**Hand-over after customer visit: walking humanoid robot kit**

The customer is a small maker of hobby robots who sells through model and school-supply dealers. He wants a tabletop two-legged humanoid with 17 servo joints, for clubs and classrooms. He plans 1,500 a year at a middle price: cost matters, but a robot that cannot stand on one leg will come back.

What it must do
- Walk, squat, stand on one leg and wave with its arms overhead, from stored routines or a gamepad.
- Push or hook 50 g with each hand. No gripping.
- Run for 0.4 h at a mean draw of 30 W.

Limits
- At most 420 mm tall, for the classroom shelf, and at most 1.9 kg, so that a child can catch it.
- Supply is 7.4 V. Dealers already stock balance chargers for that, and the robot must charge without being opened.
- Joints must use a bought hobby servo of the standard size, which dealers can stock as a spare: case 40 by 20 mm, 25-tooth output.
- At least ten spare servo outputs, for add-ons.
- One switch must stop every joint. It must not be pressed when the robot lies on its back.

Use
- Indoors, dry, on tables and smooth floors. It will fall over from standing, so electronics and battery need guarding.
- Moving limbs must not catch or pull out wires.
- Owners repair it with ordinary small hand tools.

The maker
- A sheet-metal shop with its own assembly bench. He pays for press tools only where one shape is needed at least 5,000 times a year, and has no money for plastic moulds.

**Design reasoning**

**1. What the legs must carry**

I plan for 1.65 kg, or 16.2 N. The dual-shaft version of the standard servo stalls at 1.7 N m on 7.4 V. I assume that it can hold 0.6 N m for long, which is an estimate. Three cases govern:

- **Knee.** At 70° of bend each half of the leg leans about 35°, so the knee stands 60.5 × sin 35° = 35 mm from the load line. That asks 0.28 N m on two feet and 0.56 on one.
- **Hip roll on one leg.** Trunk, head and arms (about 0.95 kg) hang 33 mm from the standing hip, and the free leg (0.35 kg) 66 mm if it hangs straight down: 0.53 N m. While it still slants 11° outward, its middle lies some 25 mm further out, which makes about 0.62. Beside the leaning leg it has no room to hang straight, so 0.62 counts, above the lasting 0.6. The routines therefore hold the standing side's arm straight out and raise the free leg no further sideways, and they must also lean the trunk 11° with the standing leg. With the trunk's middle some 50 mm above the hips, the lean takes off 9.3 N × 50 mm × sin 11° = 0.09 N m and the arm (59×10 + 59×70.5) g mm = 0.05, which leaves 0.48. The free arm, when it waves, puts back (59×7.8 + 59×47) g mm = 0.03, which makes 0.51. Without the lean these two are 0.57 and 0.60, which is too near the limit.
- **Toe edge.** 16.2 N × 68.5 mm = 1.11 N m at the ankle. This is possible in passing, not for long.

A robot at the brief's limits, 420 mm and 1.9 kg, would ask about 0.74 N m of the bent knee on one leg. So I stay small: 367 mm upright.

**2. Where to spend seventeen joints**

Five go to each leg (hip roll and pitch, knee, ankle pitch and roll), three to each arm (shoulder pitch and roll, elbow) and one to the head. The alternative is a sixth joint in each leg for turning, which leaves two per arm. It loses because a wave needs an elbow as well as both shoulder movements. The price is that the robot turns by shuffling.

**3. Servo cases as bones**

Moulded limbs are ruled out by tooling. Instead, bent brackets of 1 mm aluminium 5052-H32 join the servos, whose cases carry load.

A single-shaft servo would hang each limb on one bearing end. The dual-shaft kind has an idler disc opposite the horn, so a U-shaped yoke holds it from both sides. A cross moment of 1.7 N m then becomes 32 N on each of two arms 53.5 mm apart. Head and shoulder pitch have no second arm and hang on the output alone.

Two yokes bolted web to web, a quarter turn apart, make a two-axis hip. A special cross with nearer axes would be shorter than these 46 mm, but it would be another shape to tool. Twelve yokes per robot are alike. Where a case must be held rather than turned, in shin and upper arm, a cradle takes the yoke's place.

**4. A thigh only 58.5 mm long**

A case reaches 30 mm from its shaft, so two in line need 60 mm. I tilt the hip's case 22.5° and the knee's 45°, both to the back, between two flat plates. The knee then folds 70° backward before its yoke meets the case. That is enough for a squat, but not for a deep crouch.

**5. Standing on one sole**

Each sole is 82 by 137 mm. Centred under hips 66 mm apart, the two would overlap, so each lies 14 mm outward of its ankle roll axis and 13 mm remain between them. Leaning both legs 11° moves the hips about 40 mm, which brings the weight nearly over one ankle.

The ankle roll servo lies on its side between two tabs bent up from the sole, with its shaft 14.5 mm above the floor. Its yoke sits 9.9 mm forward of the pitch yoke, on two extra bolt holes. Its lips have an 8 mm gate for the foot servo's wrapped lead (4.6 mm), so that they cannot nip it.

That gate makes the weakest section. On the toe edge the front arm takes about 25.8 N at 13.7 mm from where a relief notch and a spare hole leave 16.9 mm of web: 353 / 2.82 = 125 MPa. At ankle stall this rises to about 192, practically the yield of 193. Neither figure counts the stress peak at the notch, or fatigue. So this stays open: before release the ankle yoke needs thicker sheet (1.5 mm would bring the 192 down to about 85 MPa), and then a test.

**6. A torso closed round its servos**

Front and rear plates are alike and stand 40.5 mm apart, one servo's height. The hip servos are screwed between them. A deck carries the head, and two shoulder plates carry the arm servos. A bent box would save screws, but the servos could hardly be put in.

The controller sits in front and the battery behind, each under a cover on posts. The arms' brackets sweep to 64 mm from the middle. The covers end at 59.5.

**7. Power, and one switch for all**

- The pack holds 7.4 V × 2.2 Ah = 16.3 Wh.
- All 17 servos stalled draw 17 × 2.3 = 39 A, more than the 30 A plug and fuse should carry. The controller therefore drops the servo rails once the current has stayed above 25 A for a second.
- The rocker carries only the logic's 0.2 A and the gate drive of the rails' MOSFETs, yet it cuts every joint. It sits 1.4 mm below the back cover's face.
- The balance plug is clipped outside on the cover's cheek, for charging. The power plug lies under the cover.
- Two rows of 16 outputs leave 15 spare.

**8. Wires on moving limbs**

Each leg's leads run in spiral wrap up its outside, tied at shin, hip and front plate. Between fixings I leave 8 to 12 mm more than the joints take. Each arm's wrap slides through a slot in the chest cover. A loop inside feeds out when the arm goes up, and a tie behind it keeps the pull off the plugs.

**Making**

- Yoke (18,000 a year), cradle and thigh plate (6,000 each): pierced and blanked on press tools. The first two are then bent.
- Ankle yoke, hand, feet, torso plates, deck, shoulder plates, covers and battery shelf: 3,000 a year or fewer, so laser cut. All but the torso plates are then bent. Lips and tabs get relief notches at their ends.
- Sole pads in rubber (6,000 a year): cut on a cheap steel-rule die. Battery and shelf pads in foam (1,500 each): cut by knife, without a die.
- Controller: four-layer FR4 board.
- Bought: servos with horns and idlers, battery, switch, fuse, receiver, plugs, clips, posts and screws.

**Assembly and service**

1. Set each servo to mid-travel and press on its horn. The shoulder pitch servos get theirs only once they sit behind their plates, as the horn does not pass the plate's hole.
2. Bolt yokes and cradles web to web while the nuts can be reached.
3. Build each leg from the foot up; clip the foot's lead before the ankle yoke goes on.
4. Build the arms. Fix head and shoulder plates to the deck, then the shoulder servos.
5. Close the front plate, hip servos and rear plate round the deck. Hang legs and arms.
6. Fit controller and battery. Pass the arms' leads through the chest cover's slots, then plug in and tie all leads.
7. Fit the covers, then the fuse and the balance plug.

A limb servo comes out once its yoke and case screws are undone. Its lead runs to the chest, so the chest cover, ties and wrap must be opened too. The shoulder pitch servos come out only with the torso opened.

**Check against the brief**

| Target | Verdict |
|---|---|
| 17 joints, standard-size servo, 7.4 V | Met; the spare must be the dual-shaft kind |
| 420 mm | Met on the shelf, arms down: 367 mm; about 440 with the arms overhead |
| 1.9 kg | Not yet shown: 1.65 kg is the plan. Servos and battery make 17 × 59 + 105 = 1108 g; all the rest must be added up and stay under 792 g |
| 50 g at each hand | Met for torque, with the load at the fingertips: (59×10 + 59×70.5 + 50×144) g mm = 0.12 N m at the shoulder, about 0.14 with brackets, against 0.6. Side load on the shoulder's single output: to be tested |
| 0.4 h at 30 W | 16.3 / 30 = 0.54 h by calculation; to be tested |
| Squat, overhead wave | Met by range: knee 70°, shoulder roll 170°; and by torque: 0.28 N m at each knee on two feet and less than 0.14 at the shoulder, against 0.6 |
| Walking, one leg | One leg missed with the trunk upright and the arms down: hip roll needs 0.62 N m against a lasting 0.6, and more with the free leg raised further sideways. With the standing side's arm out and the trunk still upright it needs 0.57, or 0.60 with the free arm waving, which leaves no margin. Walking, and one leg with the trunk leaning and the arm out (0.48, or 0.51 with the free arm waving), to be tested |
| Ten spare outputs | Met: 15 |
| Stored routines, gamepad | Processor and receiver are fitted; routines to be tested |
| Charging unopened, one switch, lying flat | Met: the balance plug is outside, for a charger that needs no other lead; the rocker cuts both servo rails and lies 1.4 mm inside the back cover's face |
| Wires | To be tested over full travel |
| Falls | To be tested |
| Hand tools | Met: cross-recessed screws and M2 nuts. The head servo is the same as the others and takes 7.4 V, so its own plug sits straight on the board; with a 6 V module between, each new servo's lead would have to be joined to it |
| Press tools from 5,000 a year, no moulds | Met |
| Middle price | Not costed; to be worked out before release, the 17 servos first |

Other weak spots: the ankle yoke needs thicker sheet and a test before release (section 5). The joints have no brakes, so the robot sags when switched off. The servo plugs have no key; the board is marked, and a resistor in each channel limits the harm.

**Still open: the one-leg stand**

The model's routine holds the arm out and keeps the free leg in, but its trunk stays upright. The lean has still to be worked out: hips and ankles must tip the trunk over the standing leg while that sole stays flat on the floor. This holds up the release until a one-leg hold has been tested, as the lasting 0.6 N m is itself an estimate.

design.py (build123d, millimetres) builds the pieces and their assembly, and ends with product, the parts list, where each made piece names the folder of its shop programs. Its other words: bodies: what moves as one, the first standing still; joins: how the copies of a body hold; joints: a tree, each at 0 in the pose drawn; cables: drawn only; order: each copy with the way it comes from, and how far; show: about six seconds of the product at work; yearly: how many are made in a year; spec: the ratings, loads, sizes and flows of such a product; drives: what moves each axis; tools: tool points with their payload; balances: it walks, flies, swims or balances. Part 1 of 2:

FILE: design.py
"""17-joint servo biped: bought dual-shaft servos joined by bent brackets of 1 mm aluminium."""
import math

from build123d import *


# Sheet
SHEET = 1
BEND_R = 1
BEND = SHEET + BEND_R  # from the start of a square bend to the outer face beyond it
RELIEF_W = 1.2
RELIEF_DEEP = RELIEF_W / 2
CORNER_R = 1
M2_HOLE, M3_HOLE, CLINCH_HOLE = 2.3, 3.4, 4.2
DISC_SCREW_HOLE = 2.2  # the close size, where the screws carry a joint's torque
ACCESS_HOLE = 8

# Servo: standard size, 25-tooth spline with an M3 thread
CASE_L, CASE_W, CASE_H, CASE_R = 40, 20, 40.5, 1
FACE = CASE_H / 2
NEAR_END = 10
SEAMS, SEAM_W = (11.5 - FACE, FACE - 12), 0.5
RING_D, RING_H = 12, 0.7
BOSS_D, BOSS_H = 6, 5.4
SPLINE_D, SPLINE_ROOT, SPLINE_TEETH, SPLINE_H = 5.9, 5.4, 25, 5.5
JOURNAL_L = 6
SUPPLY_V = 7.4
SERVO_TORQUE, SERVO_STALL, SERVO_SPEED, STALL_AMPS = 0.6, 1.7, 350, 2.3  # on the full supply; the lasting torque is an estimate
GROMMET, GROMMET_Z = (3.5, 5.5, 4), 10 - FACE
PILOT, PILOT_DEEP = 1.7, 5.5  # for tapping screws of 2
PCD = 14
HORN_HOLES_AT = 20
NEAR_PAIR = [(12.5, 7.5), (12.5, -7.5)]
FAR_PAIR = [(27.5, 7.5), (27.5, -7.5)]
HORN_SIDE = [(HORN_HOLES_AT, PCD / 2), (HORN_HOLES_AT, -PCD / 2), (HORN_HOLES_AT + PCD / 2, 0)]
IDLER_SIDE = NEAR_PAIR + FAR_PAIR

# Horn and idler disc, which come with the servo
DISC_D, DISC_T, HUB_D = 19.5, 4, 9
HORN_TOP, IDLER_TOP, HUB_FOOT = 6.5, 5.5, 0.9  # above the case's face
SPLINE_GRIP = 0.02  # a side: the horn is a push fit on the spline
IDLER_FLOAT = 0.5  # each way along its boss: it lies back while the yoke slides on, and its four screws then draw it to the arm
IDLER_BORE, IDLER_RECESS = BOSS_D + 0.3, (7.5, IDLER_TOP - BOSS_H + IDLER_FLOAT)
LEAD_IN = 0.4  # at the hub's mouth and on the rim
DISC_HOLES = [(PCD / 2, 0), (0, PCD / 2), (-PCD / 2, 0), (0, -PCD / 2)]

# Yoke and cradle
ARM_W, YOKE_ARM, LIP_H, LIP_LAND = 23, 23, 5, 0.3
YOKE_W = CASE_H + HORN_TOP + IDLER_TOP + 2 * SHEET
YOKE_OFF = (HORN_TOP - IDLER_TOP) / 2  # the yoke's middle lies toward the horn
SEAT_PLAY = 0.1  # a side, where a case goes between two bent arms; its screws draw them in
CRADLE_W, CRADLE_ARM, CRADLE_EDGE = CASE_H + 2 * (SHEET + SEAT_PLAY), 37.5, 9.7
BOLT = PCD / 2 * math.sqrt(0.5)
WEB_BOLTS = [(BOLT, BOLT), (-BOLT, BOLT), (-BOLT, -BOLT), (BOLT, -BOLT)]
WEB_SPARE = 14
ANKLE_SHIFT = 2 * BOLT  # the ankle's roll yoke sits one hole forward
ANKLE_BOLTS = [(ANKLE_SHIFT + BOLT, side * BOLT) for side in (1, -1)]  # its further pair, under the pitch yoke
FOOT_LEAD_Y, LEAD_GATE = -15.5, 8  # where the foot's wrap crosses its servo; the ankle yoke's lips have a gate there, so that they cannot nip it

# Thigh
THIGH, HIP_SERVO_TILT, KNEE_SERVO_TILT = 58.5, 22.5, 45
THIGH_PLATE_W, THIGH_PLATE_TOP, THIGH_PLATE_END = 22, 17, 47.5

# Hand
PALM_BACK = 11.7  # from the elbow axis to the outside of the hand's back
HAND_START, PALM_START, PALM_END, KNUCKLE = 12, 28, 48.5, 67.5
THUMB_W, THUMB_ROOT, THUMB_TIP, THUMB_EDGE, WRIST_EDGE = 8.5, 42.5, 62, 22.2, 0.3
FINGERS, FINGER_W, FINGER_PITCH = 4, 6.6, 11.8
FINGER_BONES = [(38, 16), (45, 8.3)]  # bend, length
PALM_HOLE_AT, PALM_WINDOW = 60, (15.5, 32.5, 44, 51.5)  # window: width, base, shoulders, point

# Foot
FOOT_W, FOOT_L, TOE_W, TOE_CUT = 82, 137, 40, 10
FOOT_OUT, FOOT_BACK = 14, ANKLE_SHIFT + YOKE_OFF  # the sole's middle from the roll servo's
FOOT_HOLES = (61, 118)
RIM_HIGH, RIM_LOW, RIM_STEPS = 12, 5, (12, 19, 48)
ANKLE_Z, PAD_T, PAD_GAP = 14.5, 1, 48
WINDOW = (-12.2, 34)
TAB_FROM, TAB_STEP, TAB_TO, TAB_LOW, TAB_CLEAR = -8.7, 10, 30.5, -4.5, 8
FRONT_TAB_TOP = 11  # the ankle yoke's lip stops on it 1.4 degrees past the roll's range, with 5.5 left under its gate
REAR_TAB_TOP = 4.5  # both tabs come out of one window

# Torso: heights from the hip roll axes
HIP_X, SHOULDER_Z = 33, 73
PLATE_TOP, PLATE_WAIST, PLATE_BOTTOM = 91.5, 34, -7.7
PLATE_HALF, WAIST_HALF, PRONG_TIP, PELVIS_HALF = 58, 50, (42.5, 6), 19.2
KEY_R, KEY_W, KEY_TOP = 12.2, 6.6, 23.5
PELVIS_HOLES = [(-10, -2), (10, -2), (0, 20.5)]
SIDE_X, SIDE_BOTTOM, SIDE_TOP_IN = 57.5, 41, 45.5
FRAME_W = 39.5
DECK_Z, DECK_HIGH, DECK_STEP = 89.5, 97, 44
DECK_BOLT = (54.3, 13.3)
LEAD_SLOT, TIE_SLOT = (26.5, 10, 9), (48.5, 2.4, 12)  # x, then size in x and y
DECK_FLANGE, DECK_SCREW = (35, 13), (10.5, 81.5)
SIDE_TAB, SIDE_SCREW = (15, 14), (50.5, 48.5)
STRAP_SLOT, WIRE_HOLE, WIRE_HOLE_Z = (35.5, 70.5, 2, 10), 13, 44
POWER_TIE_AT, LEG_TIE_AT, BRIDGE_W, BRIDGE_SLOT = (30, 39), (39, 36), 5, (4, 1.6)  # each tie goes round a bridge between two slots

# Covers
COVER_HALF, COVER_FRONT_HALF, COVER_TOP = 59.5, 40.4, 92
CHEST_BOTTOM, CHEST_SPACER = 31.5, 40
BACK_BOTTOM = 34
BACK_SPACER = 28
LID_GAP = 0.5
COVER_LAP = 0.75  # the sides reach over the torso plates' edges
COVER_SCREWS = [(x, z) for x in (-37, 37) for z in (60, 81.5)]
V_HALF, V_TOP, V_POINT, V_CUT = 30, 68.5, 57.5, 2
ARM_SLOT = (-30.5, 64.5, 7, 34)  # y, z, width, height
NOTCH_R = 9
FINGER_NOTCH, NOTCH_CORNER_R = (24, 15), 3  # in the back cover's lower edge, over the switch
LEAD_NOTCH_W, EDGING_LEG = 13, 9  # for the battery's balance lead, open to the back cover's edge

# Electrics
BOARD, BOARD_CORNER_R, BOARD_Z, BOARD_SPACER = (68, 46, 1.6), 2, 62, 10
BOARD_HOLES = [(x, y) for x in (-21, 21) for y in (-19.5, 19.5)]
PIN_PITCH, CHANNELS, HEADER_X, HEADER_H = 2.54, 16, 29, 2.5
CHANNEL = {"ankle roll": 0, "ankle pitch": 1, "knee": 2, "hip pitch": 3, "hip roll": 4, "elbow": 10, "shoulder roll": 11, "shoulder pitch": 13}  # rows from the bottom
HEAD_CHANNEL = 5
PLUG = (7.6, 2.5, 14)
TERMINAL_AT, TERMINAL, TERMINAL_PITCH, TERMINAL_MOUTH = (0, -16.5), (15.2, 12.5, 21.5), 7.62, 9
TERMINAL_PINS, TERMINAL_HOLE = 5, 1.7  # two pins a pole, so far apart
SWITCH_PLUG_AT, SWITCH_PLUG, SWITCH_PLUG_PITCH = (14.6, 19.5), (5.8, 4.3, 7.3), 1.25
SOCKET_AT, SOCKET_PINS, SOCKET_H = (0, 20), 6, 8.5
RECEIVER = (22, 14, 4)
BATTERY, BATTERY_Z = (68, 35, 19), 70.5
BATTERY_PAD, PAD_HOLE = (66, 35, 5), 7  # keeps the pack off the frame screws
STRAP_W = 10
BUSH_D, BUSH_BORE, BUSH_H = 16, 9, 4
BRASS_SPACER_AF, NYLON_SPACER_AF, SPACER_THREAD = 3.5, 4, 7

# Battery shelf, with the switch and the fuse on its apron
SHELF_W, SHELF_DEEP, APRON_H, EAR = 68, 22.5, 19.5, (12, 12.5)
SHELF_PAD = (66, 15.5, 2)
SHELF_Z = BATTERY_Z - BATTERY[1] / 2 - SHELF_PAD[2]
SWITCH_X, SWITCH_Z, SWITCH_CUT, SWITCH_TABS, SWITCH_DEEP = 21, 40.5, (19.2, 12.9), 7, 17.1  # a KCD1 rocker; its raised end lies 1.4 below the back cover's face
HOLDER, HOLDER_AT, HOLDER_LUG, HOLDER_LEAD = (22, 9, 12), (-22, 42.5), (8, 7), 3  # the leads lie so far above its middle
HOLDER_BOLT = (HOLDER_AT[0] + (HOLDER[0] + HOLDER_LUG[0]) / 2, HOLDER_AT[1] - (HOLDER[2] - HOLDER_LUG[1]) / 2)
FUSE, FUSE_BLADE, FUSE_PITCH, FUSE_SUNK = (10.9, 3.8, 8.8), (2.8, 0.8, 7.5), 8.1, 3  # a mini blade fuse

# Leads, wraps and ties
CORE, POWER_WIRE, LEG_WRAP, ARM_WRAP = 1.2, 2.6, 7, 6.2
FOOT_WRAP = 4.6  # drawn tight round the one lead that passes under the ankle yoke
CLIP_BASE, CLIP_T, CLIP_JAW, CLIP_MOUTH, CLIP_X = (12, 7), 0.8, 0.7, 3.4, 4  # on the foot servo, nearer its axis than the yoke's lips come
TIE_W, TIE_T, TIE_HEAD = 2.5, 1, 4
ROUND_ARM = [(-ARM_W / 2, -SHEET), (ARM_W / 2, -SHEET), (ARM_W / 2, 0)]
ROUND_WEBS = [(-LIP_H, 0), (-LIP_H, -ARM_W), (LIP_H, -ARM_W), (LIP_H, 0)]
ROUND_BRIDGE = [(-BRIDGE_W / 2, 0), (-BRIDGE_W / 2, -SHEET), (BRIDGE_W / 2, -SHEET), (BRIDGE_W / 2, 0)]
ROUND_SPACER = [(BRASS_SPACER_AF / math.sqrt(3) * math.cos(math.radians(a)), BRASS_SPACER_AF / math.sqrt(3) * math.sin(math.radians(a))) for a in (180, 240, 300, 0)]
POWER_BUNDLE, LEG_BUNDLE, CHEST_BUNDLE, ARM_LEADS = (0, 2), (0, 4.2), (0, 4.2), 4.4  # ARM_LEADS: across an arm's six cores
CHEST_TIE_AT = 28  # along the upper spacer
HIP_BUNDLE, SHIN_BUNDLE, ARM_BUNDLE = (-9, 4.6), (-11, 9), (0, 4.2)  # from the bracket: across, outward
HIP_TIE_AT, SHIN_TIE_AT, ARM_TIE_AT = 6.5, 7, 14  # from the web; on the arm, behind its middle
BATTERY_PLUG, BALANCE_PLUG = (25, 13, 6.5), (7.8, 9.8, 4.8)
BATTERY_POLES = 6.5  # apart; this and the plug's width are those of 30 A contacts
PLUG_CLIP_L, PLUG_CLIP_BASE, PLUG_CLIP_BARB, PLUG_CLIP_GRIP = 7, 1.2, 0.5, 0.02  # barb and grip: a side
BATTERY_PLUG_AT, BATTERY_CLIP_AT = (49.5, 64.5), 7  # on the rear plate, beside the pack; the clip holds the robot's half, so far below the middle
BALANCE_PLUG_AT = 20  # on the back cover's cheek, so far below the notch
POWER_LEADS_AT, POWER_BEND_R = (31.5, 85.5), 8  # y, z: they leave the pack's end above the upper cover spacer

# Stance, in degrees from straight and upright
LEAN, HIP_ROLL, HIP_PITCH, KNEE = 8.5, 1.6, 0.5, 12
ANKLE_PITCH = LEAN - HIP_PITCH - KNEE
SHOULDER_PITCH, SHOULDER_ROLL, ELBOW = -20, 4, -1.5
SWAY = 11  # of both legs, which brings the weight over one sole

# Machine screws that shake with the joints come with a dry locking patch on the thread
HORN_SCREW, BRACKET_SCREW, FRAME_SCREW = "Horn screw, thread lock", "Bracket screw, thread lock", "Frame screw, thread lock"

O, FLIP = (0, 0, 0), Rot(180, 0, 0)
UP, DOWN, FRONT, BACK = (0, 0, 1), (0, 0, -1), (0, -1, 0), (0, 1, 0)
FOOTED = (Align.CENTER, Align.MIN)
STANDING = (Align.CENTER, Align.CENTER, Align.MIN)
HANGING = (Align.CENTER, Align.CENTER, Align.MAX)


def fold(sheet, at, heading, width, angle=90, relief=False):
    """Adds a bend that starts at a point of a flat of the piece in hand, and gives the plane of the flange: x along the bend, y away from it."""
    edge = Plane(sheet.location * Pos(*at) * Rot(0, 0, heading - 90))
    if relief:
        with BuildSketch(edge) as notch:
            Rectangle(width + 2 * RELIEF_W, 2 * BEND, align=FOOTED)
            with GridLocations(width + RELIEF_W, 0, 2, 1):
                Circle(RELIEF_DEEP)
        extrude(notch.sketch, SHEET, mode=Mode.SUBTRACT)
    centre = BEND if angle > 0 else -BEND_R
    with BuildSketch(Plane(edge.origin, edge.x_dir, -edge.y_dir)) as section:
        Rectangle(width, SHEET, align=FOOTED)
    revolve(section.sketch, Axis(edge.origin + edge.z_dir * centre, edge.x_dir * math.copysign(1, angle)), abs(angle))
    return Plane(edge.location * Pos(0, 0, centre) * Rot(angle, 0, 0) * Pos(0, 0, -centre))


def outer_corners(sketch):
    """The two corners of a flange that lie furthest from its bend."""
    return sketch.vertices().group_by(Axis.Y)[-1]


def holes(points, d=M2_HOLE):
    with Locations(*points):
        Circle(d / 2, mode=Mode.SUBTRACT)


def both_sides(points):
    return [(side * x, y) for x, y in points for side in (-1, 1)]


def add_web(width, further=(), gate_at=None):
    """The web of a yoke or cradle, with its bolt holes and a stiffening lip along each edge. gate_at: where a wrap passes through the lips."""
    with BuildSketch() as web:
        Rectangle(width - 2 * BEND, ARM_W)
        holes([(0, 0)], ACCESS_HOLE)
        holes([*WEB_BOLTS, *both_sides([(WEB_SPARE, 0)]), *further])
        if gate_at is not None:
            with Locations((gate_at, 0)), GridLocations(0, ARM_W, 1, 2):
                Rectangle(LEAD_GATE, 2 * BEND, mode=Mode.SUBTRACT)
    extrude(web.sketch, SHEET)
    reach = width / 2 - BEND - LIP_LAND - RELIEF_W
    for start, end in [(-reach, reach)] if gate_at is None else [(-reach, gate_at - LEAD_GATE / 2), (gate_at + LEAD_GATE / 2, reach)]:
        for side in (1, -1):
            with BuildSketch(fold(Plane.XY, ((start + end) / 2, side * (ARM_W / 2 - BEND)), side * 90, end - start, relief=True)) as lip:
                Rectangle(end - start, LIP_H - BEND, align=FOOTED)
            extrude(lip.sketch, SHEET)


def add_round_arm(width, side, reach, screw_hole=M2_HOLE):
    """An arm that ends round, with the four holes of a horn."""
    with BuildSketch(fold(Plane.XY, (side * (width / 2 - BEND), 0), 90 - side * 90, ARM_W)) as arm:
        Rectangle(ARM_W, reach - BEND, align=FOOTED)
        with Locations((0, reach - BEND)):
            Circle(ARM_W / 2)
            holes([(0, 0)], ACCESS_HOLE)
            holes(DISC_HOLES, screw_hole)
    extrude(arm.sketch, SHEET)


def make_yoke(further=(), gate_at=None):
    with BuildPart() as yoke:
        add_web(YOKE_W, further, gate_at)
        for side in (1, -1):
            add_round_arm(YOKE_W, side, YOKE_ARM, DISC_SCREW_HOLE)
    return yoke.part


def make_ankle_yoke():
    return make_yoke(ANKLE_BOLTS, FOOT_LEAD_Y - YOKE_OFF)


def make_cradle():
    shaft = CRADLE_ARM - BEND
    with BuildPart() as cradle:
        add_web(CRADLE_W)
        add_round_arm(CRADLE_W, 1, CRADLE_ARM - HORN_HOLES_AT)
        with BuildSketch(fold(Plane.XY, (BEND - CRADLE_W / 2, 0), 180, ARM_W)) as arm:
            Rectangle(ARM_W, shaft - CRADLE_EDGE, align=FOOTED)
            fillet(outer_corners(arm), CORNER_R)
            holes([(0, shaft - HORN_HOLES_AT)], ACCESS_HOLE)
            holes([(y, shaft - x) for x, y in IDLER_SIDE])
        extrude(amount=SHEET)
    return cradle.part


KNEE_SERVO_HOLES = FAR_PAIR + [HORN_SIDE[0], HORN_SIDE[2]]


def make_thigh_plate():
    """Origin on the hip pitch axis, x to the back, y up."""
    hip_servo, knee_servo = Rot(0, 0, HIP_SERVO_TILT - 90), Pos(0, -THIGH) * Rot(0, 0, 90 - KNEE_SERVO_TILT)
    with BuildPart() as plate:
        with BuildSketch() as outline:
            with Locations(hip_servo * Pos(THIGH_PLATE_TOP, 0)):
                Rectangle(THIGH, THIGH_PLATE_W, align=(Align.MIN, Align.CENTER))
            split(bisect_by=Plane.XZ.offset(THIGH_PLATE_END), keep=Keep.BOTTOM)
            fillet(outline.vertices(), CORNER_R)
            with Locations(hip_servo):
                holes(FAR_PAIR + HORN_SIDE)
            with Locations(knee_servo):
                holes(KNEE_SERVO_HOLES)
        extrude(amount=SHEET)
    return plate.part


def make_hand():
    """Origin level with the elbow axis, y toward the fingers, z toward the palm's side."""
    half, middle = CRADLE_W / 2 - BEND, (PALM_START + PALM_END) / 2
    span = (FINGERS - 1) * FINGER_PITCH + FINGER_W
    wide, base, shoulders, point = PALM_WINDOW
    with BuildPart() as hand:
        with BuildSketch():
            with Locations((0, PALM_START)):
                Rectangle(2 * half, KNUCKLE - PALM_START, align=FOOTED)
            with Locations((0, PALM_END + RELIEF_W)):
                Rectangle(span, KNUCKLE - PALM_END - RELIEF_W, align=FOOTED)
            holes(both_sides([(half, PALM_END + RELIEF_W / 2)]), RELIEF_W)
            holes([(0, PALM_HOLE_AT)], ACCESS_HOLE)
            Polygon((wide / 2, base), (wide / 2, shoulders), (0, point), (-wide / 2, shoulders), (-wide / 2, base), align=None, mode=Mode.SUBTRACT)
        extrude(amount=SHEET)
        for side in (1, -1):
            with BuildSketch(fold(Plane.XY, (side * half, middle), 90 - side * 90, PALM_END - PALM_START)) as cheek:
                along = lambda s, across: (side * (middle - s), across - BEND)
                thumb_in, thumb_end = THUMB_EDGE - THUMB_W, THUMB_TIP - THUMB_W / 2
                with BuildLine():
                    Polyline(along(thumb_end, THUMB_EDGE), along(HAND_START, THUMB_EDGE), along(HAND_START, WRIST_EDGE), along(PALM_START - RELIEF_W, WRIST_EDGE),
                             along(PALM_START - RELIEF_W, BEND), along(PALM_END, BEND), along(PALM_END, 2 * BEND), along(THUMB_ROOT, thumb_in), along(thumb_end, thumb_in))
                    ThreePointArc(along(thumb_end, thumb_in), along(THUMB_TIP, THUMB_EDGE - THUMB_W / 2), along(thumb_end, THUMB_EDGE))
                make_face()
                fillet(cheek.vertices().group_by(Axis.X)[-1 if side > 0 else 0], CORNER_R)
                holes([along(s, PALM_BACK + across) for s, across in FAR_PAIR + HORN_SIDE])
            extrude(amount=SHEET, dir=(-side, 0, 0))
        for k in range(FINGERS):
            flat, root = Plane.XY, ((k - (FINGERS - 1) / 2) * FINGER_PITCH, KNUCKLE)
            for angle, length in FINGER_BONES:
                flat = fold(flat, root, 90, FINGER_W, angle)
                with BuildSketch(flat) as bone:
                    Rectangle(FINGER_W, length, align=FOOTED)
                    if (angle, length) == FINGER_BONES[-1]:
                        fillet(outer_corners(bone), CORNER_R)
                extrude(amount=SHEET)
                root = (0, length)
    return hand.part


REAR_TAB_HOLES = [HORN_SIDE[1], HORN_SIDE[2]]


def make_left_foot():
    """Origin under the sole's middle, x outward, y to the back."""
    half, rim_end = FOOT_W / 2 - BEND, FOOT_L / 2 - TOE_CUT
    shaft, tab_middle = ANKLE_Z - PAD_T - BEND, (TAB_FROM + TAB_TO) / 2
    low, rise, fall = RIM_STEPS
    with BuildPart() as foot:
        with BuildSketch():
            Polygon((half, -rim_end), (half, rim_end), (TOE_W / 2, FOOT_L / 2), (-TOE_W / 2, FOOT_L / 2),
                    (-half, rim_end), (-half, -rim_end), (-TOE_W / 2, -FOOT_L / 2), (TOE_W / 2, -FOOT_L / 2), align=None)
            with GridLocations(*FOOT_HOLES, 2, 2):
                Circle(M2_HOLE / 2, mode=Mode.SUBTRACT)
            with Locations((-FOOT_OUT, -FOOT_BACK)):
                with Locations((sum(WINDOW) / 2, 0)):
                    Rectangle(WINDOW[1] - WINDOW[0], CASE_H + 2 * (BEND + SEAT_PLAY), mode=Mode.SUBTRACT)
                for start, end in ((WINDOW[0], TAB_FROM), (TAB_TO, WINDOW[1])):
                    with Locations(((start + end) / 2, 0)):
                        RectangleRounded(end - start, CASE_H + 2 * (BEND + SEAT_PLAY + RELIEF_DEEP), RELIEF_DEEP, mode=Mode.SUBTRACT)
        extrude(amount=SHEET)
        for side, top, screws in ((1, FRONT_TAB_TOP, IDLER_SIDE), (-1, REAR_TAB_TOP, REAR_TAB_HOLES)):
            with BuildSketch(fold(Plane.XY, (tab_middle - FOOT_OUT, -FOOT_BACK - side * (FACE + SEAT_PLAY + BEND)), side * 90, TAB_TO - TAB_FROM)) as tab:
                Rectangle(TAB_TO - TAB_FROM, shaft + TAB_LOW, align=FOOTED)
                with Locations((side * ((TAB_STEP + TAB_TO) / 2 - tab_middle), 0)):
                    Rectangle(TAB_TO - TAB_STEP, shaft + top, align=FOOTED)
                fillet(outer_corners(tab), CORNER_R)
                holes([(-side * tab_middle, shaft)], 2 * (TAB_CLEAR - SHEET))
                holes([(side * (x - tab_middle), shaft + z) for x, z in screws])
            extrude(amount=SHEET)
        for side in (1, -1):
            with BuildSketch(fold(Plane.XY, (side * half, 0), 90 - side * 90, 2 * rim_end)):
                crest = [(rim_end, 0), (fall, RIM_HIGH - BEND), (rise, RIM_HIGH - BEND), (low, RIM_LOW - BEND)]
                Polygon(*crest, *[(-x, y) for x, y in reversed(crest)], align=None)
            extrude(amount=SHEET)
    return foot.part


def make_right_foot():
    with BuildPart() as foot:
        add(make_left_foot())
        mirror(about=Plane.YZ, mode=Mode.REPLACE)
    return foot.part


def make_sole_pad():
    half, rim_end = FOOT_W / 2 - SHEET, FOOT_L / 2 - TOE_CUT
    with BuildPart() as pad:
        with BuildSketch() as outline:
            Polygon((half, PAD_GAP / 2), (half, rim_end), (TOE_W / 2, FOOT_L / 2), (-TOE_W / 2, FOOT_L / 2), (-half, rim_end), (-half, PAD_GAP / 2), align=None)
            fillet(outline.vertices(), CORNER_R)
        extrude(amount=PAD_T)
    return pad.part


FRAME_SCREWS = both_sides([DECK_SCREW, SIDE_SCREW])
BOARD_SCREWS = [(x, BOARD_Z + y) for x, y in BOARD_HOLES]


def make_torso_plate():
    """Front and rear alike. Origin between the hip roll axes, y up."""
    with BuildPart() as plate:
        with BuildSketch() as outline:
            edge = [(PELVIS_HALF, PLATE_BOTTOM), (HIP_X - KEY_R + SHEET, KEY_R / 3), PRONG_TIP, (WAIST_HALF, PLATE_WAIST), (PLATE_HALF, PLATE_WAIST), (PLATE_HALF, PLATE_TOP)]
            Polygon(*edge, *[(-x, y) for x, y in reversed(edge)], align=None)
            with Locations(*both_sides([(HIP_X, 0)])):
                Circle(KEY_R, mode=Mode.SUBTRACT)
                Rectangle(KEY_W, KEY_TOP, align=FOOTED, mode=Mode.SUBTRACT)
            fillet(outline.vertices().filter_by(lambda v: v.Y >= PLATE_WAIST or v.Y < 0), CORNER_R)
            holes(both_sides([(HIP_X + across, up) for up, across in IDLER_SIDE + HORN_SIDE]))
            holes(PELVIS_HOLES + COVER_SCREWS + BOARD_SCREWS)
            holes(FRAME_SCREWS, M3_HOLE)
            holes([(0, WIRE_HOLE_Z)], WIRE_HOLE)
            for tie_at, turn in ((POWER_TIE_AT, 0), (LEG_TIE_AT, 90)):
                with Locations(*[Pos(*p) * Rot(0, 0, turn) for p in both_sides([tie_at])]), GridLocations(0, BRIDGE_W + BRIDGE_SLOT[1], 1, 2):
                    SlotOverall(*BRIDGE_SLOT, mode=Mode.SUBTRACT)
            with Locations(*both_sides([STRAP_SLOT[:2]])):
                SlotOverall(STRAP_SLOT[3] + STRAP_SLOT[2], STRAP_SLOT[2], rotation=90, mode=Mode.SUBTRACT)
        extrude(amount=SHEET)
    return plate.part


def make_shoulder_plate():
    """Origin on the shoulder axis at the outer face, y up, z inward."""
    top, bottom = DECK_HIGH - SHEET - SHOULDER_Z - BEND, SIDE_BOTTOM - SHOULDER_Z
    outside = SIDE_X + SHEET
    with BuildPart() as plate:
        with BuildSketch():
            with Locations((0, bottom)):
                Rectangle(FRAME_W, top - bottom, align=FOOTED)
            holes([(0, 0)], RING_D + 1)
            holes([(across, -down) for down, across in HORN_SIDE])
        extrude(amount=SHEET)
        with BuildSketch(fold(Plane.XY, (0, top), 90, FRAME_W)) as flange:
            Rectangle(FRAME_W, outside - SIDE_TOP_IN - BEND, align=FOOTED)
            fillet(outer_corners(flange), CORNER_R)
            holes(both_sides([(DECK_BOLT[1], outside - DECK_BOLT[0] - BEND)]))
        extrude(amount=SHEET)
        for side in (1, -1):  # tabs to the torso plates
            with BuildSketch(fold(Plane.XY, (side * (FACE - BEND), bottom + SIDE_TAB[0] / 2), 90 - side * 90, SIDE_TAB[0], relief=True)) as tab:
                Rectangle(SIDE_TAB[0], SIDE_TAB[1] - BEND, align=FOOTED)
                fillet(outer_corners(tab), CORNER_R)
                holes([(0, outside - SIDE_SCREW[0] - BEND)], CLINCH_HOLE)
            extrude(amount=SHEET)
    return plate.part


def make_deck():
    """Origin on the head's axis, under the sheet."""
    end_start = DECK_STEP + BEND
    with BuildPart() as deck:
        with BuildSketch():
            Rectangle(2 * (DECK_STEP - BEND_R), FRAME_W)
            holes([(0, 0)], ACCESS_HOLE)
            holes(WEB_BOLTS)
            with Locations(*both_sides([(LEAD_SLOT[0], 0)])):
                RectangleRounded(*LEAD_SLOT[1:], CORNER_R, mode=Mode.SUBTRACT)
        extrude(amount=SHEET)
        for side in (1, -1):
            riser = fold(Plane.XY, (side * (DECK_STEP - BEND_R), 0), 90 - side * 90, FRAME_W)
            rise = DECK_HIGH - DECK_Z - BEND - BEND_R
            with BuildSketch(riser):
                Rectangle(FRAME_W, rise, align=FOOTED)
            extrude(amount=SHEET)
            with BuildSketch(fold(riser, (0, rise), 90, FRAME_W, -90)) as end:
                Rectangle(FRAME_W, SIDE_X + SHEET - end_start, align=FOOTED)
                fillet(outer_corners(end), CORNER_R)
                holes(both_sides([(DECK_BOLT[1], DECK_BOLT[0] - end_start)]))
                with Locations((0, TIE_SLOT[0] + TIE_SLOT[1] / 2 - end_start)):
                    SlotOverall(TIE_SLOT[2], TIE_SLOT[1], mode=Mode.SUBTRACT)
            extrude(amount=SHEET)
            with BuildSketch(fold(Plane.XY, (0, side * (FACE - BEND)), side * 90, DECK_FLANGE[0], -90, relief=True)) as flange:
                Rectangle(DECK_FLANGE[0], DECK_FLANGE[1] - BEND, align=FOOTED)
                fillet(outer_corners(flange), CORNER_R)
                holes(both_sides([(DECK_SCREW[0], DECK_Z - DECK_SCREW[1] - BEND)]), CLINCH_HOLE)
            extrude(amount=SHEET)
    return deck.part


def add_cover(spacer, bottom, chest):
    """A flat face, two cheeks at 45 degrees with short sides, and a lid. Origin on the outer face, level with the hips; y up, z inward."""
    setback, cheek_deep, depth = BEND * math.tan(math.radians(22.5)), COVER_HALF - COVER_FRONT_HALF, spacer + SHEET
    half, high = COVER_FRONT_HALF - setback, COVER_TOP - SHEET - LID_GAP - bottom
    cheek_l = cheek_deep * math.sqrt(2) - 2 * setback
    lid_half = half - RELIEF_W - SHEET
    with BuildSketch() as face:
        with Locations((0, bottom)):
            Rectangle(2 * half, high, align=FOOTED)
        holes(COVER_SCREWS)
        if chest:
            slope = math.atan2(V_TOP - V_POINT, V_HALF)
            dx, dy, mitre = V_CUT / 2 * math.sin(slope), V_CUT / 2 * math.cos(slope), V_CUT / 2 / math.cos(slope)
            end = [(V_HALF + dx, V_TOP - dy), (V_HALF - dx, V_TOP + dy)]
            Polygon((0, V_POINT - mitre), *end, (0, V_POINT + mitre), *[(-x, y) for x, y in reversed(end)], align=None, mode=Mode.SUBTRACT)
        else:
            with Locations((SWITCH_X, bottom)):
                RectangleRounded(FINGER_NOTCH[0], 2 * FINGER_NOTCH[1], NOTCH_CORNER_R, mode=Mode.SUBTRACT)
            fillet(face.vertices().group_by(Axis.Y)[0].filter_by(lambda v: abs(v.X) < half - SHEET), CORNER_R)
    extrude(face.sketch, SHEET)
    for side in (1, -1):
        flanks = [(-high / 2, high / 2)]
        with BuildSketch(cheek_plane := fold(Plane.XY, (side * half, bottom + high / 2), 90 - side * 90, high, 45)) as cheek:
            Rectangle(high, cheek_l, align=FOOTED)
            if not chest and side < 0:  # the notch for the balance lead parts this side in two
                notch = BATTERY_Z - bottom - high / 2
                flanks = [(-high / 2, notch - LEAD_NOTCH_W / 2), (notch + LEAD_NOTCH_W / 2, high / 2)]
                with Locations((notch, cheek_l)):
                    SlotCenterToCenter(cheek_l, LEAD_NOTCH_W, rotation=90, mode=Mode.SUBTRACT)
        extrude(cheek.sketch, SHEET)
        for start, end in flanks:
            with BuildSketch(fold(cheek_plane, ((start + end) / 2, cheek_l), 90, end - start, 45)) as flank:
                Rectangle(end - start, depth + COVER_LAP - cheek_deep - setback, align=FOOTED)
                fillet(outer_corners(flank), 2 * CORNER_R)
                if chest:
                    with Locations((side * (bottom + high / 2 - ARM_SLOT[1]), depth + FACE + SHEET + ARM_SLOT[0] - cheek_deep - setback)):
                        SlotOverall(ARM_SLOT[3], ARM_SLOT[2], mode=Mode.SUBTRACT)
            extrude(flank.sketch, SHEET)
    with BuildSketch(fold(Plane.XY, (0, COVER_TOP - BEND), 90, 2 * lid_half, relief=True)) as lid:
        reach = depth - BEND - LID_GAP
        rim = [(COVER_FRONT_HALF + BEND - SHEET, 0), (COVER_HALF - SHEET / 2, cheek_deep - BEND + SHEET / 2), (COVER_HALF - SHEET / 2, reach)]
        Polygon(*rim, *[(-x, y) for x, y in reversed(rim)], align=None)
        if chest:
            holes([(0, reach)], 2 * NOTCH_R)
    extrude(lid.sketch, SHEET)


def make_chest_cover():
    with BuildPart() as cover:
        add_cover(CHEST_SPACER, CHEST_BOTTOM, chest=True)
    return cover.part


def make_back_cover():
    with BuildPart() as cover:
        add_cover(BACK_SPACER, BACK_BOTTOM, chest=False)
    return cover.part


SHELF_SCREWS = [(x, z) for x, z in BOARD_SCREWS if z < SHELF_Z]


def make_battery_shelf():
    """Origin on the top face, at the rear plate; y to the back, z down."""
    below = lambda z: SHELF_Z - BEND - z
    with BuildPart() as shelf:
        with BuildSketch() as top:
            with Locations((0, BEND)):
                Rectangle(SHELF_W, SHELF_DEEP - 2 * BEND, align=FOOTED)
            fillet(top.vertices().group_by(Axis.Y)[0], CORNER_R)
        extrude(amount=SHEET)
        for x, z in SHELF_SCREWS:
            with BuildSketch(fold(Plane.XY, (x, BEND), -90, EAR[0], relief=True)) as ear:
                Rectangle(EAR[0], EAR[1] - BEND, align=FOOTED)
                fillet(outer_corners(ear), CORNER_R)
                holes([(0, below(z))])
            extrude(amount=SHEET)
        with BuildSketch(fold(Plane.XY, (0, SHELF_DEEP - BEND), 90, SHELF_W)) as apron:
            Rectangle(SHELF_W, APRON_H - BEND, align=FOOTED)
            fillet(outer_corners(apron), 2 * CORNER_R)
            with Locations((-SWITCH_X, below(SWITCH_Z))):
                Rectangle(*SWITCH_CUT, mode=Mode.SUBTRACT)
            holes([(-x, below(z)) for x, z in SHELF_SCREWS if x < 0], ACCESS_HOLE)
            holes([(-HOLDER_BOLT[0], below(HOLDER_BOLT[1]))])
        extrude(amount=SHEET)
    return shelf.part


def make_shelf_pad():
    with BuildPart() as pad:
        with BuildSketch():
            RectangleRounded(*SHELF_PAD[:2], 3)
        extrude(amount=SHELF_PAD[2])
    return pad.part


def make_battery_pad():
    with BuildPart() as pad:
        with BuildSketch():
            RectangleRounded(*BATTERY_PAD[:2], 3)
            holes(both_sides([(DECK_SCREW[0], DECK_SCREW[1] - BATTERY_Z)]), PAD_HOLE)
        extrude(amount=BATTERY_PAD[2])
    return pad.part


def make_controller():
    with BuildPart() as board:
        with BuildSketch():
            RectangleRounded(*BOARD[:2], BOARD_CORNER_R)
            holes(BOARD_HOLES, 2.2)
            with Locations(TERMINAL_AT), GridLocations(TERMINAL_PITCH, TERMINAL_PINS, 2, 2):
                Circle(TERMINAL_HOLE / 2, mode=Mode.SUBTRACT)
        extrude(amount=BOARD[2])
    return board.part


# Bought parts


def make_servo_case():
    """Origin on the shaft at mid-case; z toward the spline, x toward the motor's end."""
    middle = CASE_L / 2 - NEAR_END
    with BuildPart() as case:
        with Locations((middle, 0)):
            Box(CASE_L, CASE_W, CASE_H)
        fillet(case.edges(), CASE_R)
        for z in SEAMS:
            with BuildSketch(Plane.XY.offset(z)):
                with Locations((middle, 0)):
                    Rectangle(CASE_L + 1, CASE_W + 1)
                    RectangleRounded(CASE_L - 0.5, CASE_W - 0.5, CASE_R, mode=Mode.SUBTRACT)
            extrude(amount=SEAM_W / 2, both=True, mode=Mode.SUBTRACT)
        Cylinder(RING_D / 2, CASE_H + 2 * RING_H)
        fillet(case.edges().sort_by(Axis.Z)[0], 0.4)
        with Locations((0, 0, -FACE)):
            Cylinder(BOSS_D / 2, BOSS_H, align=HANGING)
        chamfer(case.edges().sort_by(Axis.Z)[0], 0.3)
        with Locations((0, 0, -FACE - BOSS_H)):
            Cylinder(1.2, 6.5, align=STANDING, mode=Mode.SUBTRACT)
        with Locations((0, 0, FACE + RING_H)):
            Cylinder(SPLINE_D / 2 + 0.05, RING_H + JOURNAL_L, align=HANGING, mode=Mode.SUBTRACT)
        with Locations((-NEAR_END - GROMMET[0] / 2, 0, GROMMET_Z)):
            Box(*GROMMET)
        with Locations((middle, 0, FACE)), GridLocations(CASE_L - 4, CASE_W - 4, 2, 2):  # the case's own screws, in notched corners
            Box(4.2, 4.2, 2.4, align=HANGING, mode=Mode.SUBTRACT)
            with Locations((0, 0, -0.9)):
                Cylinder(1.6, 1.5, align=HANGING)
        with Locations(*[(x, y, FACE) for x, y in HORN_SIDE]):
            Cylinder(PILOT / 2, PILOT_DEEP, align=HANGING, mode=Mode.SUBTRACT)
        with Locations(*[(x, y, -FACE) for x, y in IDLER_SIDE]):
            Cylinder(PILOT / 2, PILOT_DEEP, align=STANDING, mode=Mode.SUBTRACT)
    return case.part


def spline(grow=0):
    """The 25-tooth servo spline."""
    turn = math.pi / SPLINE_TEETH
    radii = [(SPLINE_ROOT if k % 2 else SPLINE_D) / 2 + grow for k in range(2 * SPLINE_TEETH)]
    with BuildSketch() as teeth:
        Polygon(*[(r * math.cos(k * turn), r * math.sin(k * turn)) for k, r in enumerate(radii)], align=None)
    return teeth.sketch


def make_servo_output():
    """Origin level with the case's face."""
    with BuildPart() as output:
        with Locations((0, 0, RING_H)):
            Cylinder(SPLINE_D / 2, RING_H + JOURNAL_L, align=HANGING)
        extrude(Pos(0, 0, RING_H) * spline(), SPLINE_H - RING_H)
        with Locations((0, 0, SPLINE_H)):
            Cylinder(1.5, 7, align=HANGING, mode=Mode.SUBTRACT)
    return output.part


def add_disc(disc, high, bore):
    """Horn or idler blank. Origin on the face that the bracket lies on; the hub is below."""
    Cylinder(DISC_D / 2, DISC_T, align=HANGING)
    chamfer(disc.edges().sort_by(Axis.Z)[-1], LEAD_IN)
    Cylinder(HUB_D / 2, high, align=HANGING)
    with Locations(*DISC_HOLES):
        Cylinder(PILOT / 2, DISC_T, align=HANGING, mode=Mode.SUBTRACT)
    with Locations((0, 0, -high)):
        Cone(bore / 2 + LEAD_IN, bore / 2 - LEAD_IN, 2 * LEAD_IN, align=STANDING, mode=Mode.SUBTRACT)


def make_horn():
    with BuildPart() as horn:
        add_disc(horn, HORN_TOP - HUB_FOOT, SPLINE_D)
        extrude(Pos(0, 0, SPLINE_H - HORN_TOP) * spline(-SPLINE_GRIP), -SPLINE_H, mode=Mode.SUBTRACT)
        Cylinder(M3_HOLE / 2, DISC_T, align=HANGING, mode=Mode.SUBTRACT)
    return horn.part


def make_idler():
    with BuildPart() as idler:
        add_disc(idler, IDLER_TOP - RING_H - IDLER_FLOAT, IDLER_BORE)
        Cylinder(IDLER_BORE / 2, IDLER_TOP, align=HANGING, mode=Mode.SUBTRACT)
        Cylinder(IDLER_RECESS[0] / 2, IDLER_RECESS[1], align=HANGING, mode=Mode.SUBTRACT)
    return idler.part

def make_screw(d, length, head_d, head_h, point=0.0, washer=0.0):
    """A cross-recessed pan head screw; point: the length of a tapping screw's tip; washer: the diameter of a flange under the head."""
    tip = [(0.35 * d, -length), (d / 2, point - length)] if point else [(0.38 * d, -length), (d / 2, 0.12 * d - length)]
    flange = [(washer / 2, 0), (washer / 2, 0.5), (head_d / 2, 0.5)] if washer else [(head_d / 2, 0)]
    with BuildPart() as screw:
        with BuildSketch(Plane.XZ):
            with BuildLine():
                Polyline((0.3 * head_d, head_h), (0, head_h), (0, -length), *tip, (d / 2, 0), *flange, (head_d / 2, 0.45 * head_h))
                TangentArc((head_d / 2, 0.45 * head_h), (0.3 * head_d, head_h), tangent=(0, 1))
            make_face()
        revolve(axis=Axis.Z)
        for plane in (Plane.XZ, Plane.YZ):
            with BuildSketch(plane):
                Polygon((-0.28 * head_d, head_h), (-0.08 * head_d, 0.35 * head_h), (0.08 * head_d, 0.35 * head_h), (0.28 * head_d, head_h), align=None)
            extrude(amount=0.06 * head_d, both=True, mode=Mode.SUBTRACT)
    return screw.part


def make_hexagon(across_flats, length):
    """An M2 nut, or a spacer tapped from each end."""
    with BuildPart() as hexagon:
        with BuildSketch():
            RegularPolygon(across_flats / 2, 6, major_radius=False)
        extrude(amount=length)
        Cylinder(1, SPACER_THREAD, align=STANDING, mode=Mode.SUBTRACT)
        with Locations((0, 0, length)):
            Cylinder(1, SPACER_THREAD, align=HANGING, mode=Mode.SUBTRACT)
    return hexagon.part


def make_clinch_nut():
    with BuildPart() as nut:
        Cylinder(3.15, 1.5, align=STANDING)
        Cylinder(CLINCH_HOLE / 2, 0.9, align=HANGING)
        Hole(1.5)
    return nut.part


def make_header():
    with BuildPart() as header:
        Box(3 * PIN_PITCH, CHANNELS * PIN_PITCH, HEADER_H, align=STANDING)
        with GridLocations(PIN_PITCH, PIN_PITCH, 3, CHANNELS):
            Box(0.64, 0.64, HEADER_H + 6, align=STANDING)
    return header.part


def make_plug():
    with BuildPart() as plug:
        Box(*PLUG, align=STANDING)
        chamfer(plug.edges().filter_by(Axis.Z).group_by(Axis.Y)[-1], 0.6)
        with GridLocations(PIN_PITCH, 0, 3, 1):
            Box(0.62, 0.62, 7, align=STANDING, mode=Mode.SUBTRACT)
    return plug.part


def make_terminal():
    with BuildPart() as terminal:
        Box(*TERMINAL, align=STANDING)
        with Locations((0, 0, TERMINAL[2])), GridLocations(TERMINAL_PITCH, 0, 2, 1):
            Cylinder(2.5, 3, align=HANGING, mode=Mode.SUBTRACT)
        with Locations((0, -TERMINAL[1] / 2, TERMINAL_MOUTH)), GridLocations(TERMINAL_PITCH, 0, 2, 1):
            Box(4, 12, 4, mode=Mode.SUBTRACT)
    return terminal.part


def make_switch_plug():
    """JST GH, two poles: the socket with its keyed, latching plug."""
    with BuildPart() as plug:
        Box(*SWITCH_PLUG[:2], 4, align=STANDING)
        Box(SWITCH_PLUG[0] - 2, SWITCH_PLUG[1] - 1, SWITCH_PLUG[2], align=STANDING)
    return plug.part


def make_fuse_holder():
    """Origin on the face that lies on the apron; the body is toward -y, and open below."""
    with BuildPart() as holder:
        Box(*HOLDER, align=(Align.CENTER, Align.MAX, Align.CENTER))
        with Locations((HOLDER_BOLT[0] - HOLDER_AT[0], -SHEET / 2, HOLDER_BOLT[1] - HOLDER_AT[1])):
            Box(HOLDER_LUG[0], SHEET, HOLDER_LUG[1])
            Cylinder(M2_HOLE / 2, SHEET, rotation=(90, 0, 0), mode=Mode.SUBTRACT)
        with Locations((0, -HOLDER[1] / 2, FUSE_SUNK - HOLDER[2] / 2)):
            Box(FUSE[0] + 0.4, FUSE[1] + 0.4, FUSE_SUNK, align=HANGING, mode=Mode.SUBTRACT)
            with GridLocations(FUSE_PITCH, 0, 2, 1):
                Box(FUSE_BLADE[0] + 0.2, FUSE_BLADE[1] - 0.04, FUSE_BLADE[2] + 0.5, align=STANDING, mode=Mode.SUBTRACT)
    return holder.part


def make_fuse():
    """Origin between the roots of its blades."""
    with BuildPart() as fuse:
        Box(*FUSE, align=HANGING)
        with GridLocations(FUSE_PITCH, 0, 2, 1):
            Box(*FUSE_BLADE, align=STANDING)
    return fuse.part


def make_receiver():
    """The gamepad's radio module on its six-pin socket."""
    with BuildPart() as receiver:
        Box(SOCKET_PINS * PIN_PITCH, PIN_PITCH, SOCKET_H, align=STANDING)
        with Locations((0, 2 - RECEIVER[1] / 2, SOCKET_H)):
            Box(*RECEIVER, align=STANDING)
    return receiver.part


def make_battery():
    with BuildPart() as battery:
        Box(*BATTERY, align=STANDING)
        fillet(battery.edges(), 2)
    return battery.part


def make_strap():
    """Round the battery and through the rear plate. Origin on the plate's outer face."""
    deep = SHEET + BATTERY_PAD[2] + BATTERY[2]
    with BuildPart() as strap:
        with BuildSketch(Plane.XZ):
            with Locations((0, deep / 2 - SHEET)):
                RectangleRounded(2 * STRAP_SLOT[0] + 1, deep + 2, 1.3)
                RectangleRounded(2 * STRAP_SLOT[0] - 1, deep, 0.3, mode=Mode.SUBTRACT)
        extrude(amount=STRAP_W / 2, both=True)
    return strap.part


def grommet_section(hole):
    with BuildSketch(Plane.XZ) as section:
        with Locations(((BUSH_BORE + hole - WIRE_HOLE) / 2, 0)):
            RectangleRounded((BUSH_D - BUSH_BORE) / 2, BUSH_H, 1, align=(Align.MIN, Align.CENTER))
        with Locations((hole / 2, 0)):
            Rectangle(BUSH_D, SHEET, align=(Align.MIN, Align.CENTER), mode=Mode.SUBTRACT)
    return section.sketch


def make_grommet():
    """Origin in the middle of the sheet."""
    with BuildPart() as grommet:
        revolve(grommet_section(WIRE_HOLE), Axis.Z)
    return grommet.part


def make_edging():
    """Rubber channel laid in the round end of the balance lead's notch, open toward -y. Origin in the middle of the sheet."""
    with BuildPart() as edging:
        revolve(grommet_section(LEAD_NOTCH_W), Axis.Z, 180)
        extrude(edging.faces().filter_by(Plane.XZ), EDGING_LEG, dir=FRONT)
    return edging.part


def make_switch():
    with BuildPart() as switch:
        Box(21, 15, 2, align=STANDING)
        Box(19, 12.7, 11, align=HANGING)
        with GridLocations(SWITCH_TABS, 0, 2, 1):
            Box(0.8, 4.8, SWITCH_DEEP, align=HANGING)
        with BuildSketch(Plane.XZ):
            Polygon((-8.3, 2), (8.3, 2), (8.3, 5.1), (-8.3, 3.1), align=None)
        extrude(amount=5, both=True)
    return switch.part


def make_tie(corners, bundle, wrap):
    """A cable tie drawn tight over a bracket's corners and round a wrapped bundle, counter-clockwise."""
    centre, r = Vector(bundle), wrap / 2 + 0.1
    touch = [centre + (Vector(corner) - centre).normalized().rotate(Axis.Z, turn * math.degrees(math.acos(r / (Vector(corner) - centre).length))) * r
             for corner, turn in ((corners[-1], 1), (corners[0], -1))]
    with BuildPart() as tie:
        with Locations(centre + Vector(0, r + TIE_HEAD / 2)):
            Box(TIE_HEAD, TIE_HEAD, TIE_HEAD)
        fillet(tie.edges(), 0.8)
        with BuildSketch() as inside:
            with BuildLine():
                run = Polyline(touch[1], *corners, touch[0])
                TangentArc(*touch, tangent=run % 1)
            make_face()
            offset(amount=TIE_T)
        extrude(amount=TIE_W / 2, both=True)
        extrude(offset(inside.sketch, -TIE_T, kind=Kind.INTERSECTION, mode=Mode.PRIVATE), TIE_HEAD, both=True, mode=Mode.SUBTRACT)
    return tie.part


def make_clip():
    """A self-adhesive clip for a wrap along x. Origin under its base."""
    with BuildPart() as clip:
        with BuildSketch(Plane.YZ):
            Rectangle(CLIP_BASE[1], 2 * CLIP_T, align=FOOTED)
            with Locations((0, CLIP_T + FOOT_WRAP / 2)):
                Circle(FOOT_WRAP / 2 + CLIP_JAW)
                Circle(FOOT_WRAP / 2, mode=Mode.SUBTRACT)
                Rectangle(CLIP_MOUTH, FOOT_WRAP, align=FOOTED, mode=Mode.SUBTRACT)
        extrude(amount=CLIP_BASE[0] / 2, both=True)
    return clip.part


def make_plug_clip(plug):
    """A self-adhesive flat clip for a plug along x; its barbs are ramped both ways. Origin under its base."""
    jaw, top, barb = plug[1] / 2 - PLUG_CLIP_GRIP, PLUG_CLIP_BASE + plug[2], PLUG_CLIP_BARB
    with BuildPart() as clip:
        with BuildSketch(Plane.YZ):
            edge = [(jaw + CLIP_JAW, 0), (jaw + CLIP_JAW, top + 3 * barb), (jaw, top + 3 * barb), (jaw - barb, top + barb), (jaw, top), (jaw, PLUG_CLIP_BASE)]
            Polygon(*edge, *[(-y, z) for y, z in reversed(edge)], align=None)
        extrude(amount=PLUG_CLIP_L / 2, both=True)
    return clip.part


def make_battery_plug():
    """A mated pair with its latch, along x."""
    with BuildPart() as plug:
        Box(*BATTERY_PLUG)
        with Locations((-2, 0, 0)):
            Box(6, BATTERY_PLUG[1] + 1.5, BATTERY_PLUG[2] + 1.5)
        with Locations((3, 0, -BATTERY_PLUG[2] / 2 - 1.2)):
            Box(13, 4, 1.2)
    return plug.part


def make_balance_plug():
    """JST XH, three poles, along x."""
    with BuildPart() as plug:
        Box(*BALANCE_PLUG)
        with Locations((0, 0, BALANCE_PLUG[2] / 2)), GridLocations(0, 5, 1, 2):
            Box(BALANCE_PLUG[0], 0.8, 1.6)
    return plug.part


# Where each copy stands, and when it goes in

places, bodies, joins, joints, drives, groups = {}, {"torso": []}, [], [], [], []
servo_at, later = {}, {}


def frame(origin, x, z):
    return Plane(origin=origin, x_dir=x, z_dir=z).location


def point(at, *xyz):
    return [round(v, 3) for v in (at * Pos(*xyz)).position]


def way(at, *xyz):
    return [round(v, 6) for v in (at * Pos(*xyz)).position - at.position]


def copy(piece, body, at):
    places.setdefault(piece, []).append(at)
    name = f"{piece}-{len(places[piece])}"
    bodies.setdefault(body, []).append(name)
    return name


def last_on(body, piece):
    return [name for name in bodies[body] if name.startswith(piece + "-")][-1]


def put(names, at=None, side=UP, travel=30):
    """A step of the order: these copies come from that side of the frame."""
    step = {"put": [names] if isinstance(names, str) else names}
    return step | {"from": way(at, *side), "travel": travel} if at else step


def group(name, steps):
    groups.append({"group": name, "steps": steps})
    return "@" + name


def screws(body, face, points, piece="Tapping screw"):
    """Screws whose heads bear on the plane z = 0 of a frame."""
    return put([copy(piece, body, face * Pos(*p)) for p in points], face, UP, 9)


def bolts(body, face, points):
    """M2 screws and nuts through two sheets under a face."""
    return [screws(body, face, points, BRACKET_SCREW), put([copy("M2 nut", body, face * Pos(x, y, -2 * SHEET) * FLIP) for x, y in points], face, DOWN, 4)]


def servo(name, parent, child, case_at, horn_at, axis, limits, stance, case_moves=True, idler=True, after=None):
    """A servo with its discs, and the joint that it drives. Both frames lie on the shaft at mid-case, z toward the horn.
    What goes on once the bracket is there waits in later[name]. after: the limbs that first move out of its way."""
    case_body, horn_body = (child, parent) if case_moves else (parent, child)
    unit = [copy("Servo case", case_body, case_at), copy("Servo output", horn_body, horn_at * Pos(0, 0, FACE))]
    top = horn_at * Pos(0, 0, FACE + HORN_TOP)
    horn = copy("Horn", horn_body, top)
    joins.append([horn, unit[1], "press"])
    discs = [put(horn, top, UP, 8)]  # with the servo powered at mid-travel; what is left of a tooth's 14.4 degrees is stored as its trim
    later[name] = [screws(horn_body, top, [(0, 0)], HORN_SCREW)]
    if idler:
        disc = horn_at * FLIP * Pos(0, 0, FACE + IDLER_TOP)
        discs += [put(copy("Idler disc", horn_body, disc), disc, UP, 8)]
        later[name] += [screws(case_body, case_at * FLIP * Pos(0, 0, FACE + BOSS_H), [(0, 0)], "Idler screw")]
        later[name] += [screws(horn_body, at * Pos(0, 0, FACE + high + SHEET), DISC_HOLES) for at, high in ((horn_at, HORN_TOP), (horn_at * FLIP, IDLER_TOP))]
    else:
        later[name], discs = discs + later[name], []
    joints.append({"name": name, "type": "hinge", "on": parent, "moves": child, "at": point(case_at, 0, 0, 0), "axis": way(case_at, 0, 0, axis), "range": [limit - stance for limit in limits]})
    joints[-1] |= {"after": after} if after else {}
    drives.append({"joint": name, "by": unit, "rated": SERVO_TORQUE, "peak": SERVO_STALL, "speed": SERVO_SPEED, "brake": False})
    servo_at[name] = (case_body, case_at)
    return [group(name + " servo", [put(unit), *discs])] if discs else unit


def case_screws(body, case_at, horn_side, idler_side, play=0):
    sides = [(case_at, horn_side), (case_at * FLIP, [(x, -y) for x, y in idler_side])]
    return [screws(body, at * Pos(0, 0, FACE + play + SHEET), points) for at, points in sides if points]


def yoke_at(horn_at):
    """The horn's x points to the web."""
    return horn_at * frame((YOKE_ARM, 0, YOKE_OFF), UP, (-1, 0, 0))


def cradle_at(case_at):
    return case_at * frame((CRADLE_ARM, 0, 0), UP, (-1, 0, 0))


def web_to_web(name, body, horn_at, piece, other_at):
    """A yoke bolted to another yoke or a cradle; the screws' heads lie in the first."""
    at = yoke_at(horn_at)
    return group(name, [put(copy(piece, body, other_at)), put(copy("Yoke", body, at), at), *bolts(body, at * Pos(0, 0, SHEET), WEB_BOLTS)])


def leg_frames(s):
    """Hip, thigh, shin, ankle and foot from the torso; s is 1 on the left. Each has its origin on its axis, at mid-case."""
    hip = Pos(s * HIP_X, 0, 0) * Rot(0, -s * HIP_ROLL, 0)
    thigh = hip * Pos(-s * YOKE_OFF, YOKE_OFF, -2 * YOKE_ARM) * Rot(HIP_PITCH, 0, 0)
    shin = thigh * Pos(0, 0, -THIGH) * Rot(KNEE, 0, 0)
    ankle = shin * Pos(s * YOKE_OFF, 0, -YOKE_ARM - CRADLE_ARM) * Rot(ANKLE_PITCH, 0, 0)
    foot = ankle * Pos(s * YOKE_OFF, -FOOT_BACK, -2 * YOKE_ARM) * Rot(0, s * ANKLE_ROLL, 0)
    return hip, thigh, shin, ankle, foot


ANKLE_ROLL = math.degrees(math.asin(math.sin(math.radians(HIP_ROLL)) * math.cos(math.radians(LEAN))))  # lays the sole flat
TORSO = Pos(0, 0, ANKLE_Z - (Rot(-LEAN, 0, 0) * leg_frames(1)[-1]).position.Z) * Rot(-LEAN, 0, 0)
SIDES, OTHER = {"left": 1, "right": -1}, {"left": "right", "right": "left"}
links = {"torso": TORSO, "head": TORSO * Pos(0, 0, DECK_Z + HORN_TOP + FACE)}


def leg(side):
    """Builds a leg from the foot up. Gives the hip roll servo and the steps that hang the leg on it."""
    s = SIDES[side]
    out = (s, 0, 0)
    names = hip, thigh, shin, ankle, foot = [f"{side} {link}" for link in ("hip", "thigh", "shin", "ankle", "foot")]
    links.update({name: TORSO * at for name, at in zip(names, leg_frames(s))})
    hip_case, hip_horn = TORSO * frame((s * HIP_X, 0, 0), UP, BACK), links[hip] * frame(O, DOWN, BACK)
    pitch_case, pitch_horn = links[thigh] * Rot(HIP_SERVO_TILT, 0, 0) * frame(O, DOWN, out), links[thigh] * Rot(-HIP_PITCH, 0, 0) * frame(O, UP, out)
    knee_case, knee_horn = links[thigh] * Pos(0, 0, -THIGH) * Rot(-KNEE_SERVO_TILT, 0, 0) * frame(O, UP, out), links[shin] * frame(O, DOWN, out)
    ankle_case, ankle_horn = links[ankle] * Rot(-ANKLE_PITCH, 0, 0) * frame(O, UP, out), links[ankle] * frame(O, DOWN, out)
    foot_case, foot_horn = links[foot] * frame(O, out, BACK), links[foot] * Rot(0, -s * ANKLE_ROLL, 0) * frame(O, UP, BACK)
    hip_servo = servo(f"{side} hip roll", "torso", hip, hip_case, hip_horn, -s, (-10, 70), HIP_ROLL, case_moves=False,
                      after={f"{side} shoulder roll": 120, f"{OTHER[side]} hip roll": 15})
    pitch_servo = servo(f"{side} hip pitch", hip, thigh, pitch_case, pitch_horn, s, (-90, 90), HIP_PITCH)
    knee_servo = servo(f"{side} knee", thigh, shin, knee_case, knee_horn, s, (-110, 70), KNEE, case_moves=False)
    ankle_servo = servo(f"{side} ankle pitch", shin, ankle, ankle_case, ankle_horn, s, (-80, 80), ANKLE_PITCH, case_moves=False)
    foot_servo = servo(f"{side} ankle roll", ankle, foot, foot_case, foot_horn, s, (-25, 45), ANKLE_ROLL)

    sole = links[foot] * Pos(s * FOOT_OUT, FOOT_BACK, -ANKLE_Z)
    plate = copy(f"{side.title()} foot", foot, sole * Pos(0, 0, PAD_T))
    pads = [copy("Sole pad", foot, sole * Rot(0, 0, turn)) for turn in (0, 180)]
    joins.extend([pad, plate, "glue"] for pad in pads)  # self-adhesive
    clip = copy("Foot clip", foot, links[foot] * Pos(s * CLIP_X, FOOT_LEAD_Y, CASE_W / 2))
    joins.append([clip, last_on(foot, "Servo case"), "glue"])  # self-adhesive; the wrapped lead is pressed in before the yoke goes on
    foot_unit = group(foot, [put(plate), put(pads, sole, DOWN), put(foot_servo, sole), *case_screws(foot, foot_case, [(x, -s * y) for x, y in REAR_TAB_HOLES], IDLER_SIDE, SEAT_PLAY),
                             put(clip, sole)])

    ankle_cross = web_to_web(ankle, ankle, ankle_horn, "Ankle yoke", yoke_at(foot_horn))
    shin_frame = web_to_web(shin + " frame", shin, knee_horn, "Cradle", cradle_at(ankle_case))
    shin_unit = group(shin, [put(shin_frame), put(ankle_servo, links[shin], DOWN, 45), *case_screws(shin, ankle_case, HORN_SIDE, IDLER_SIDE, SEAT_PLAY)])
    outer, inner = [copy("Thigh plate", thigh, links[thigh] * frame((side_x * (FACE + SHEET / 2) - SHEET / 2, 0, 0), BACK, (1, 0, 0))) for side_x in (s, -s)]
    thigh_unit = group(thigh, [put(outer), put(pitch_servo, links[thigh], (-s, 0, 0)), *case_screws(thigh, pitch_case, HORN_SIDE, []),
                               put(knee_servo, links[thigh], (-s, 0, 0)), *case_screws(thigh, knee_case, [(x, s * y) for x, y in KNEE_SERVO_HOLES[2:]], []),
                               put(inner, links[thigh], (-s, 0, 0)), *case_screws(thigh, pitch_case, [], FAR_PAIR), *case_screws(thigh, knee_case, [], FAR_PAIR)])
    hip_cross = web_to_web(hip, hip, hip_horn, "Yoke", yoke_at(pitch_horn))
    steps = [put(foot_unit)]
    for unit, joint, horn_at, along in ((ankle_cross, "ankle roll", foot_horn, 1), (shin_unit, "ankle pitch", ankle_horn, -1), (thigh_unit, "knee", knee_horn, -1), (hip_cross, "hip pitch", pitch_horn, 1)):
        steps += [put(unit, horn_at, (along, 0, 0), 35), *later[f"{side} {joint}"]]
    whole = group(f"{side} leg", steps)
    return hip_servo, hip_case, [put(whole, hip_horn, (1, 0, 0), 35), *later[f"{side} hip roll"]]
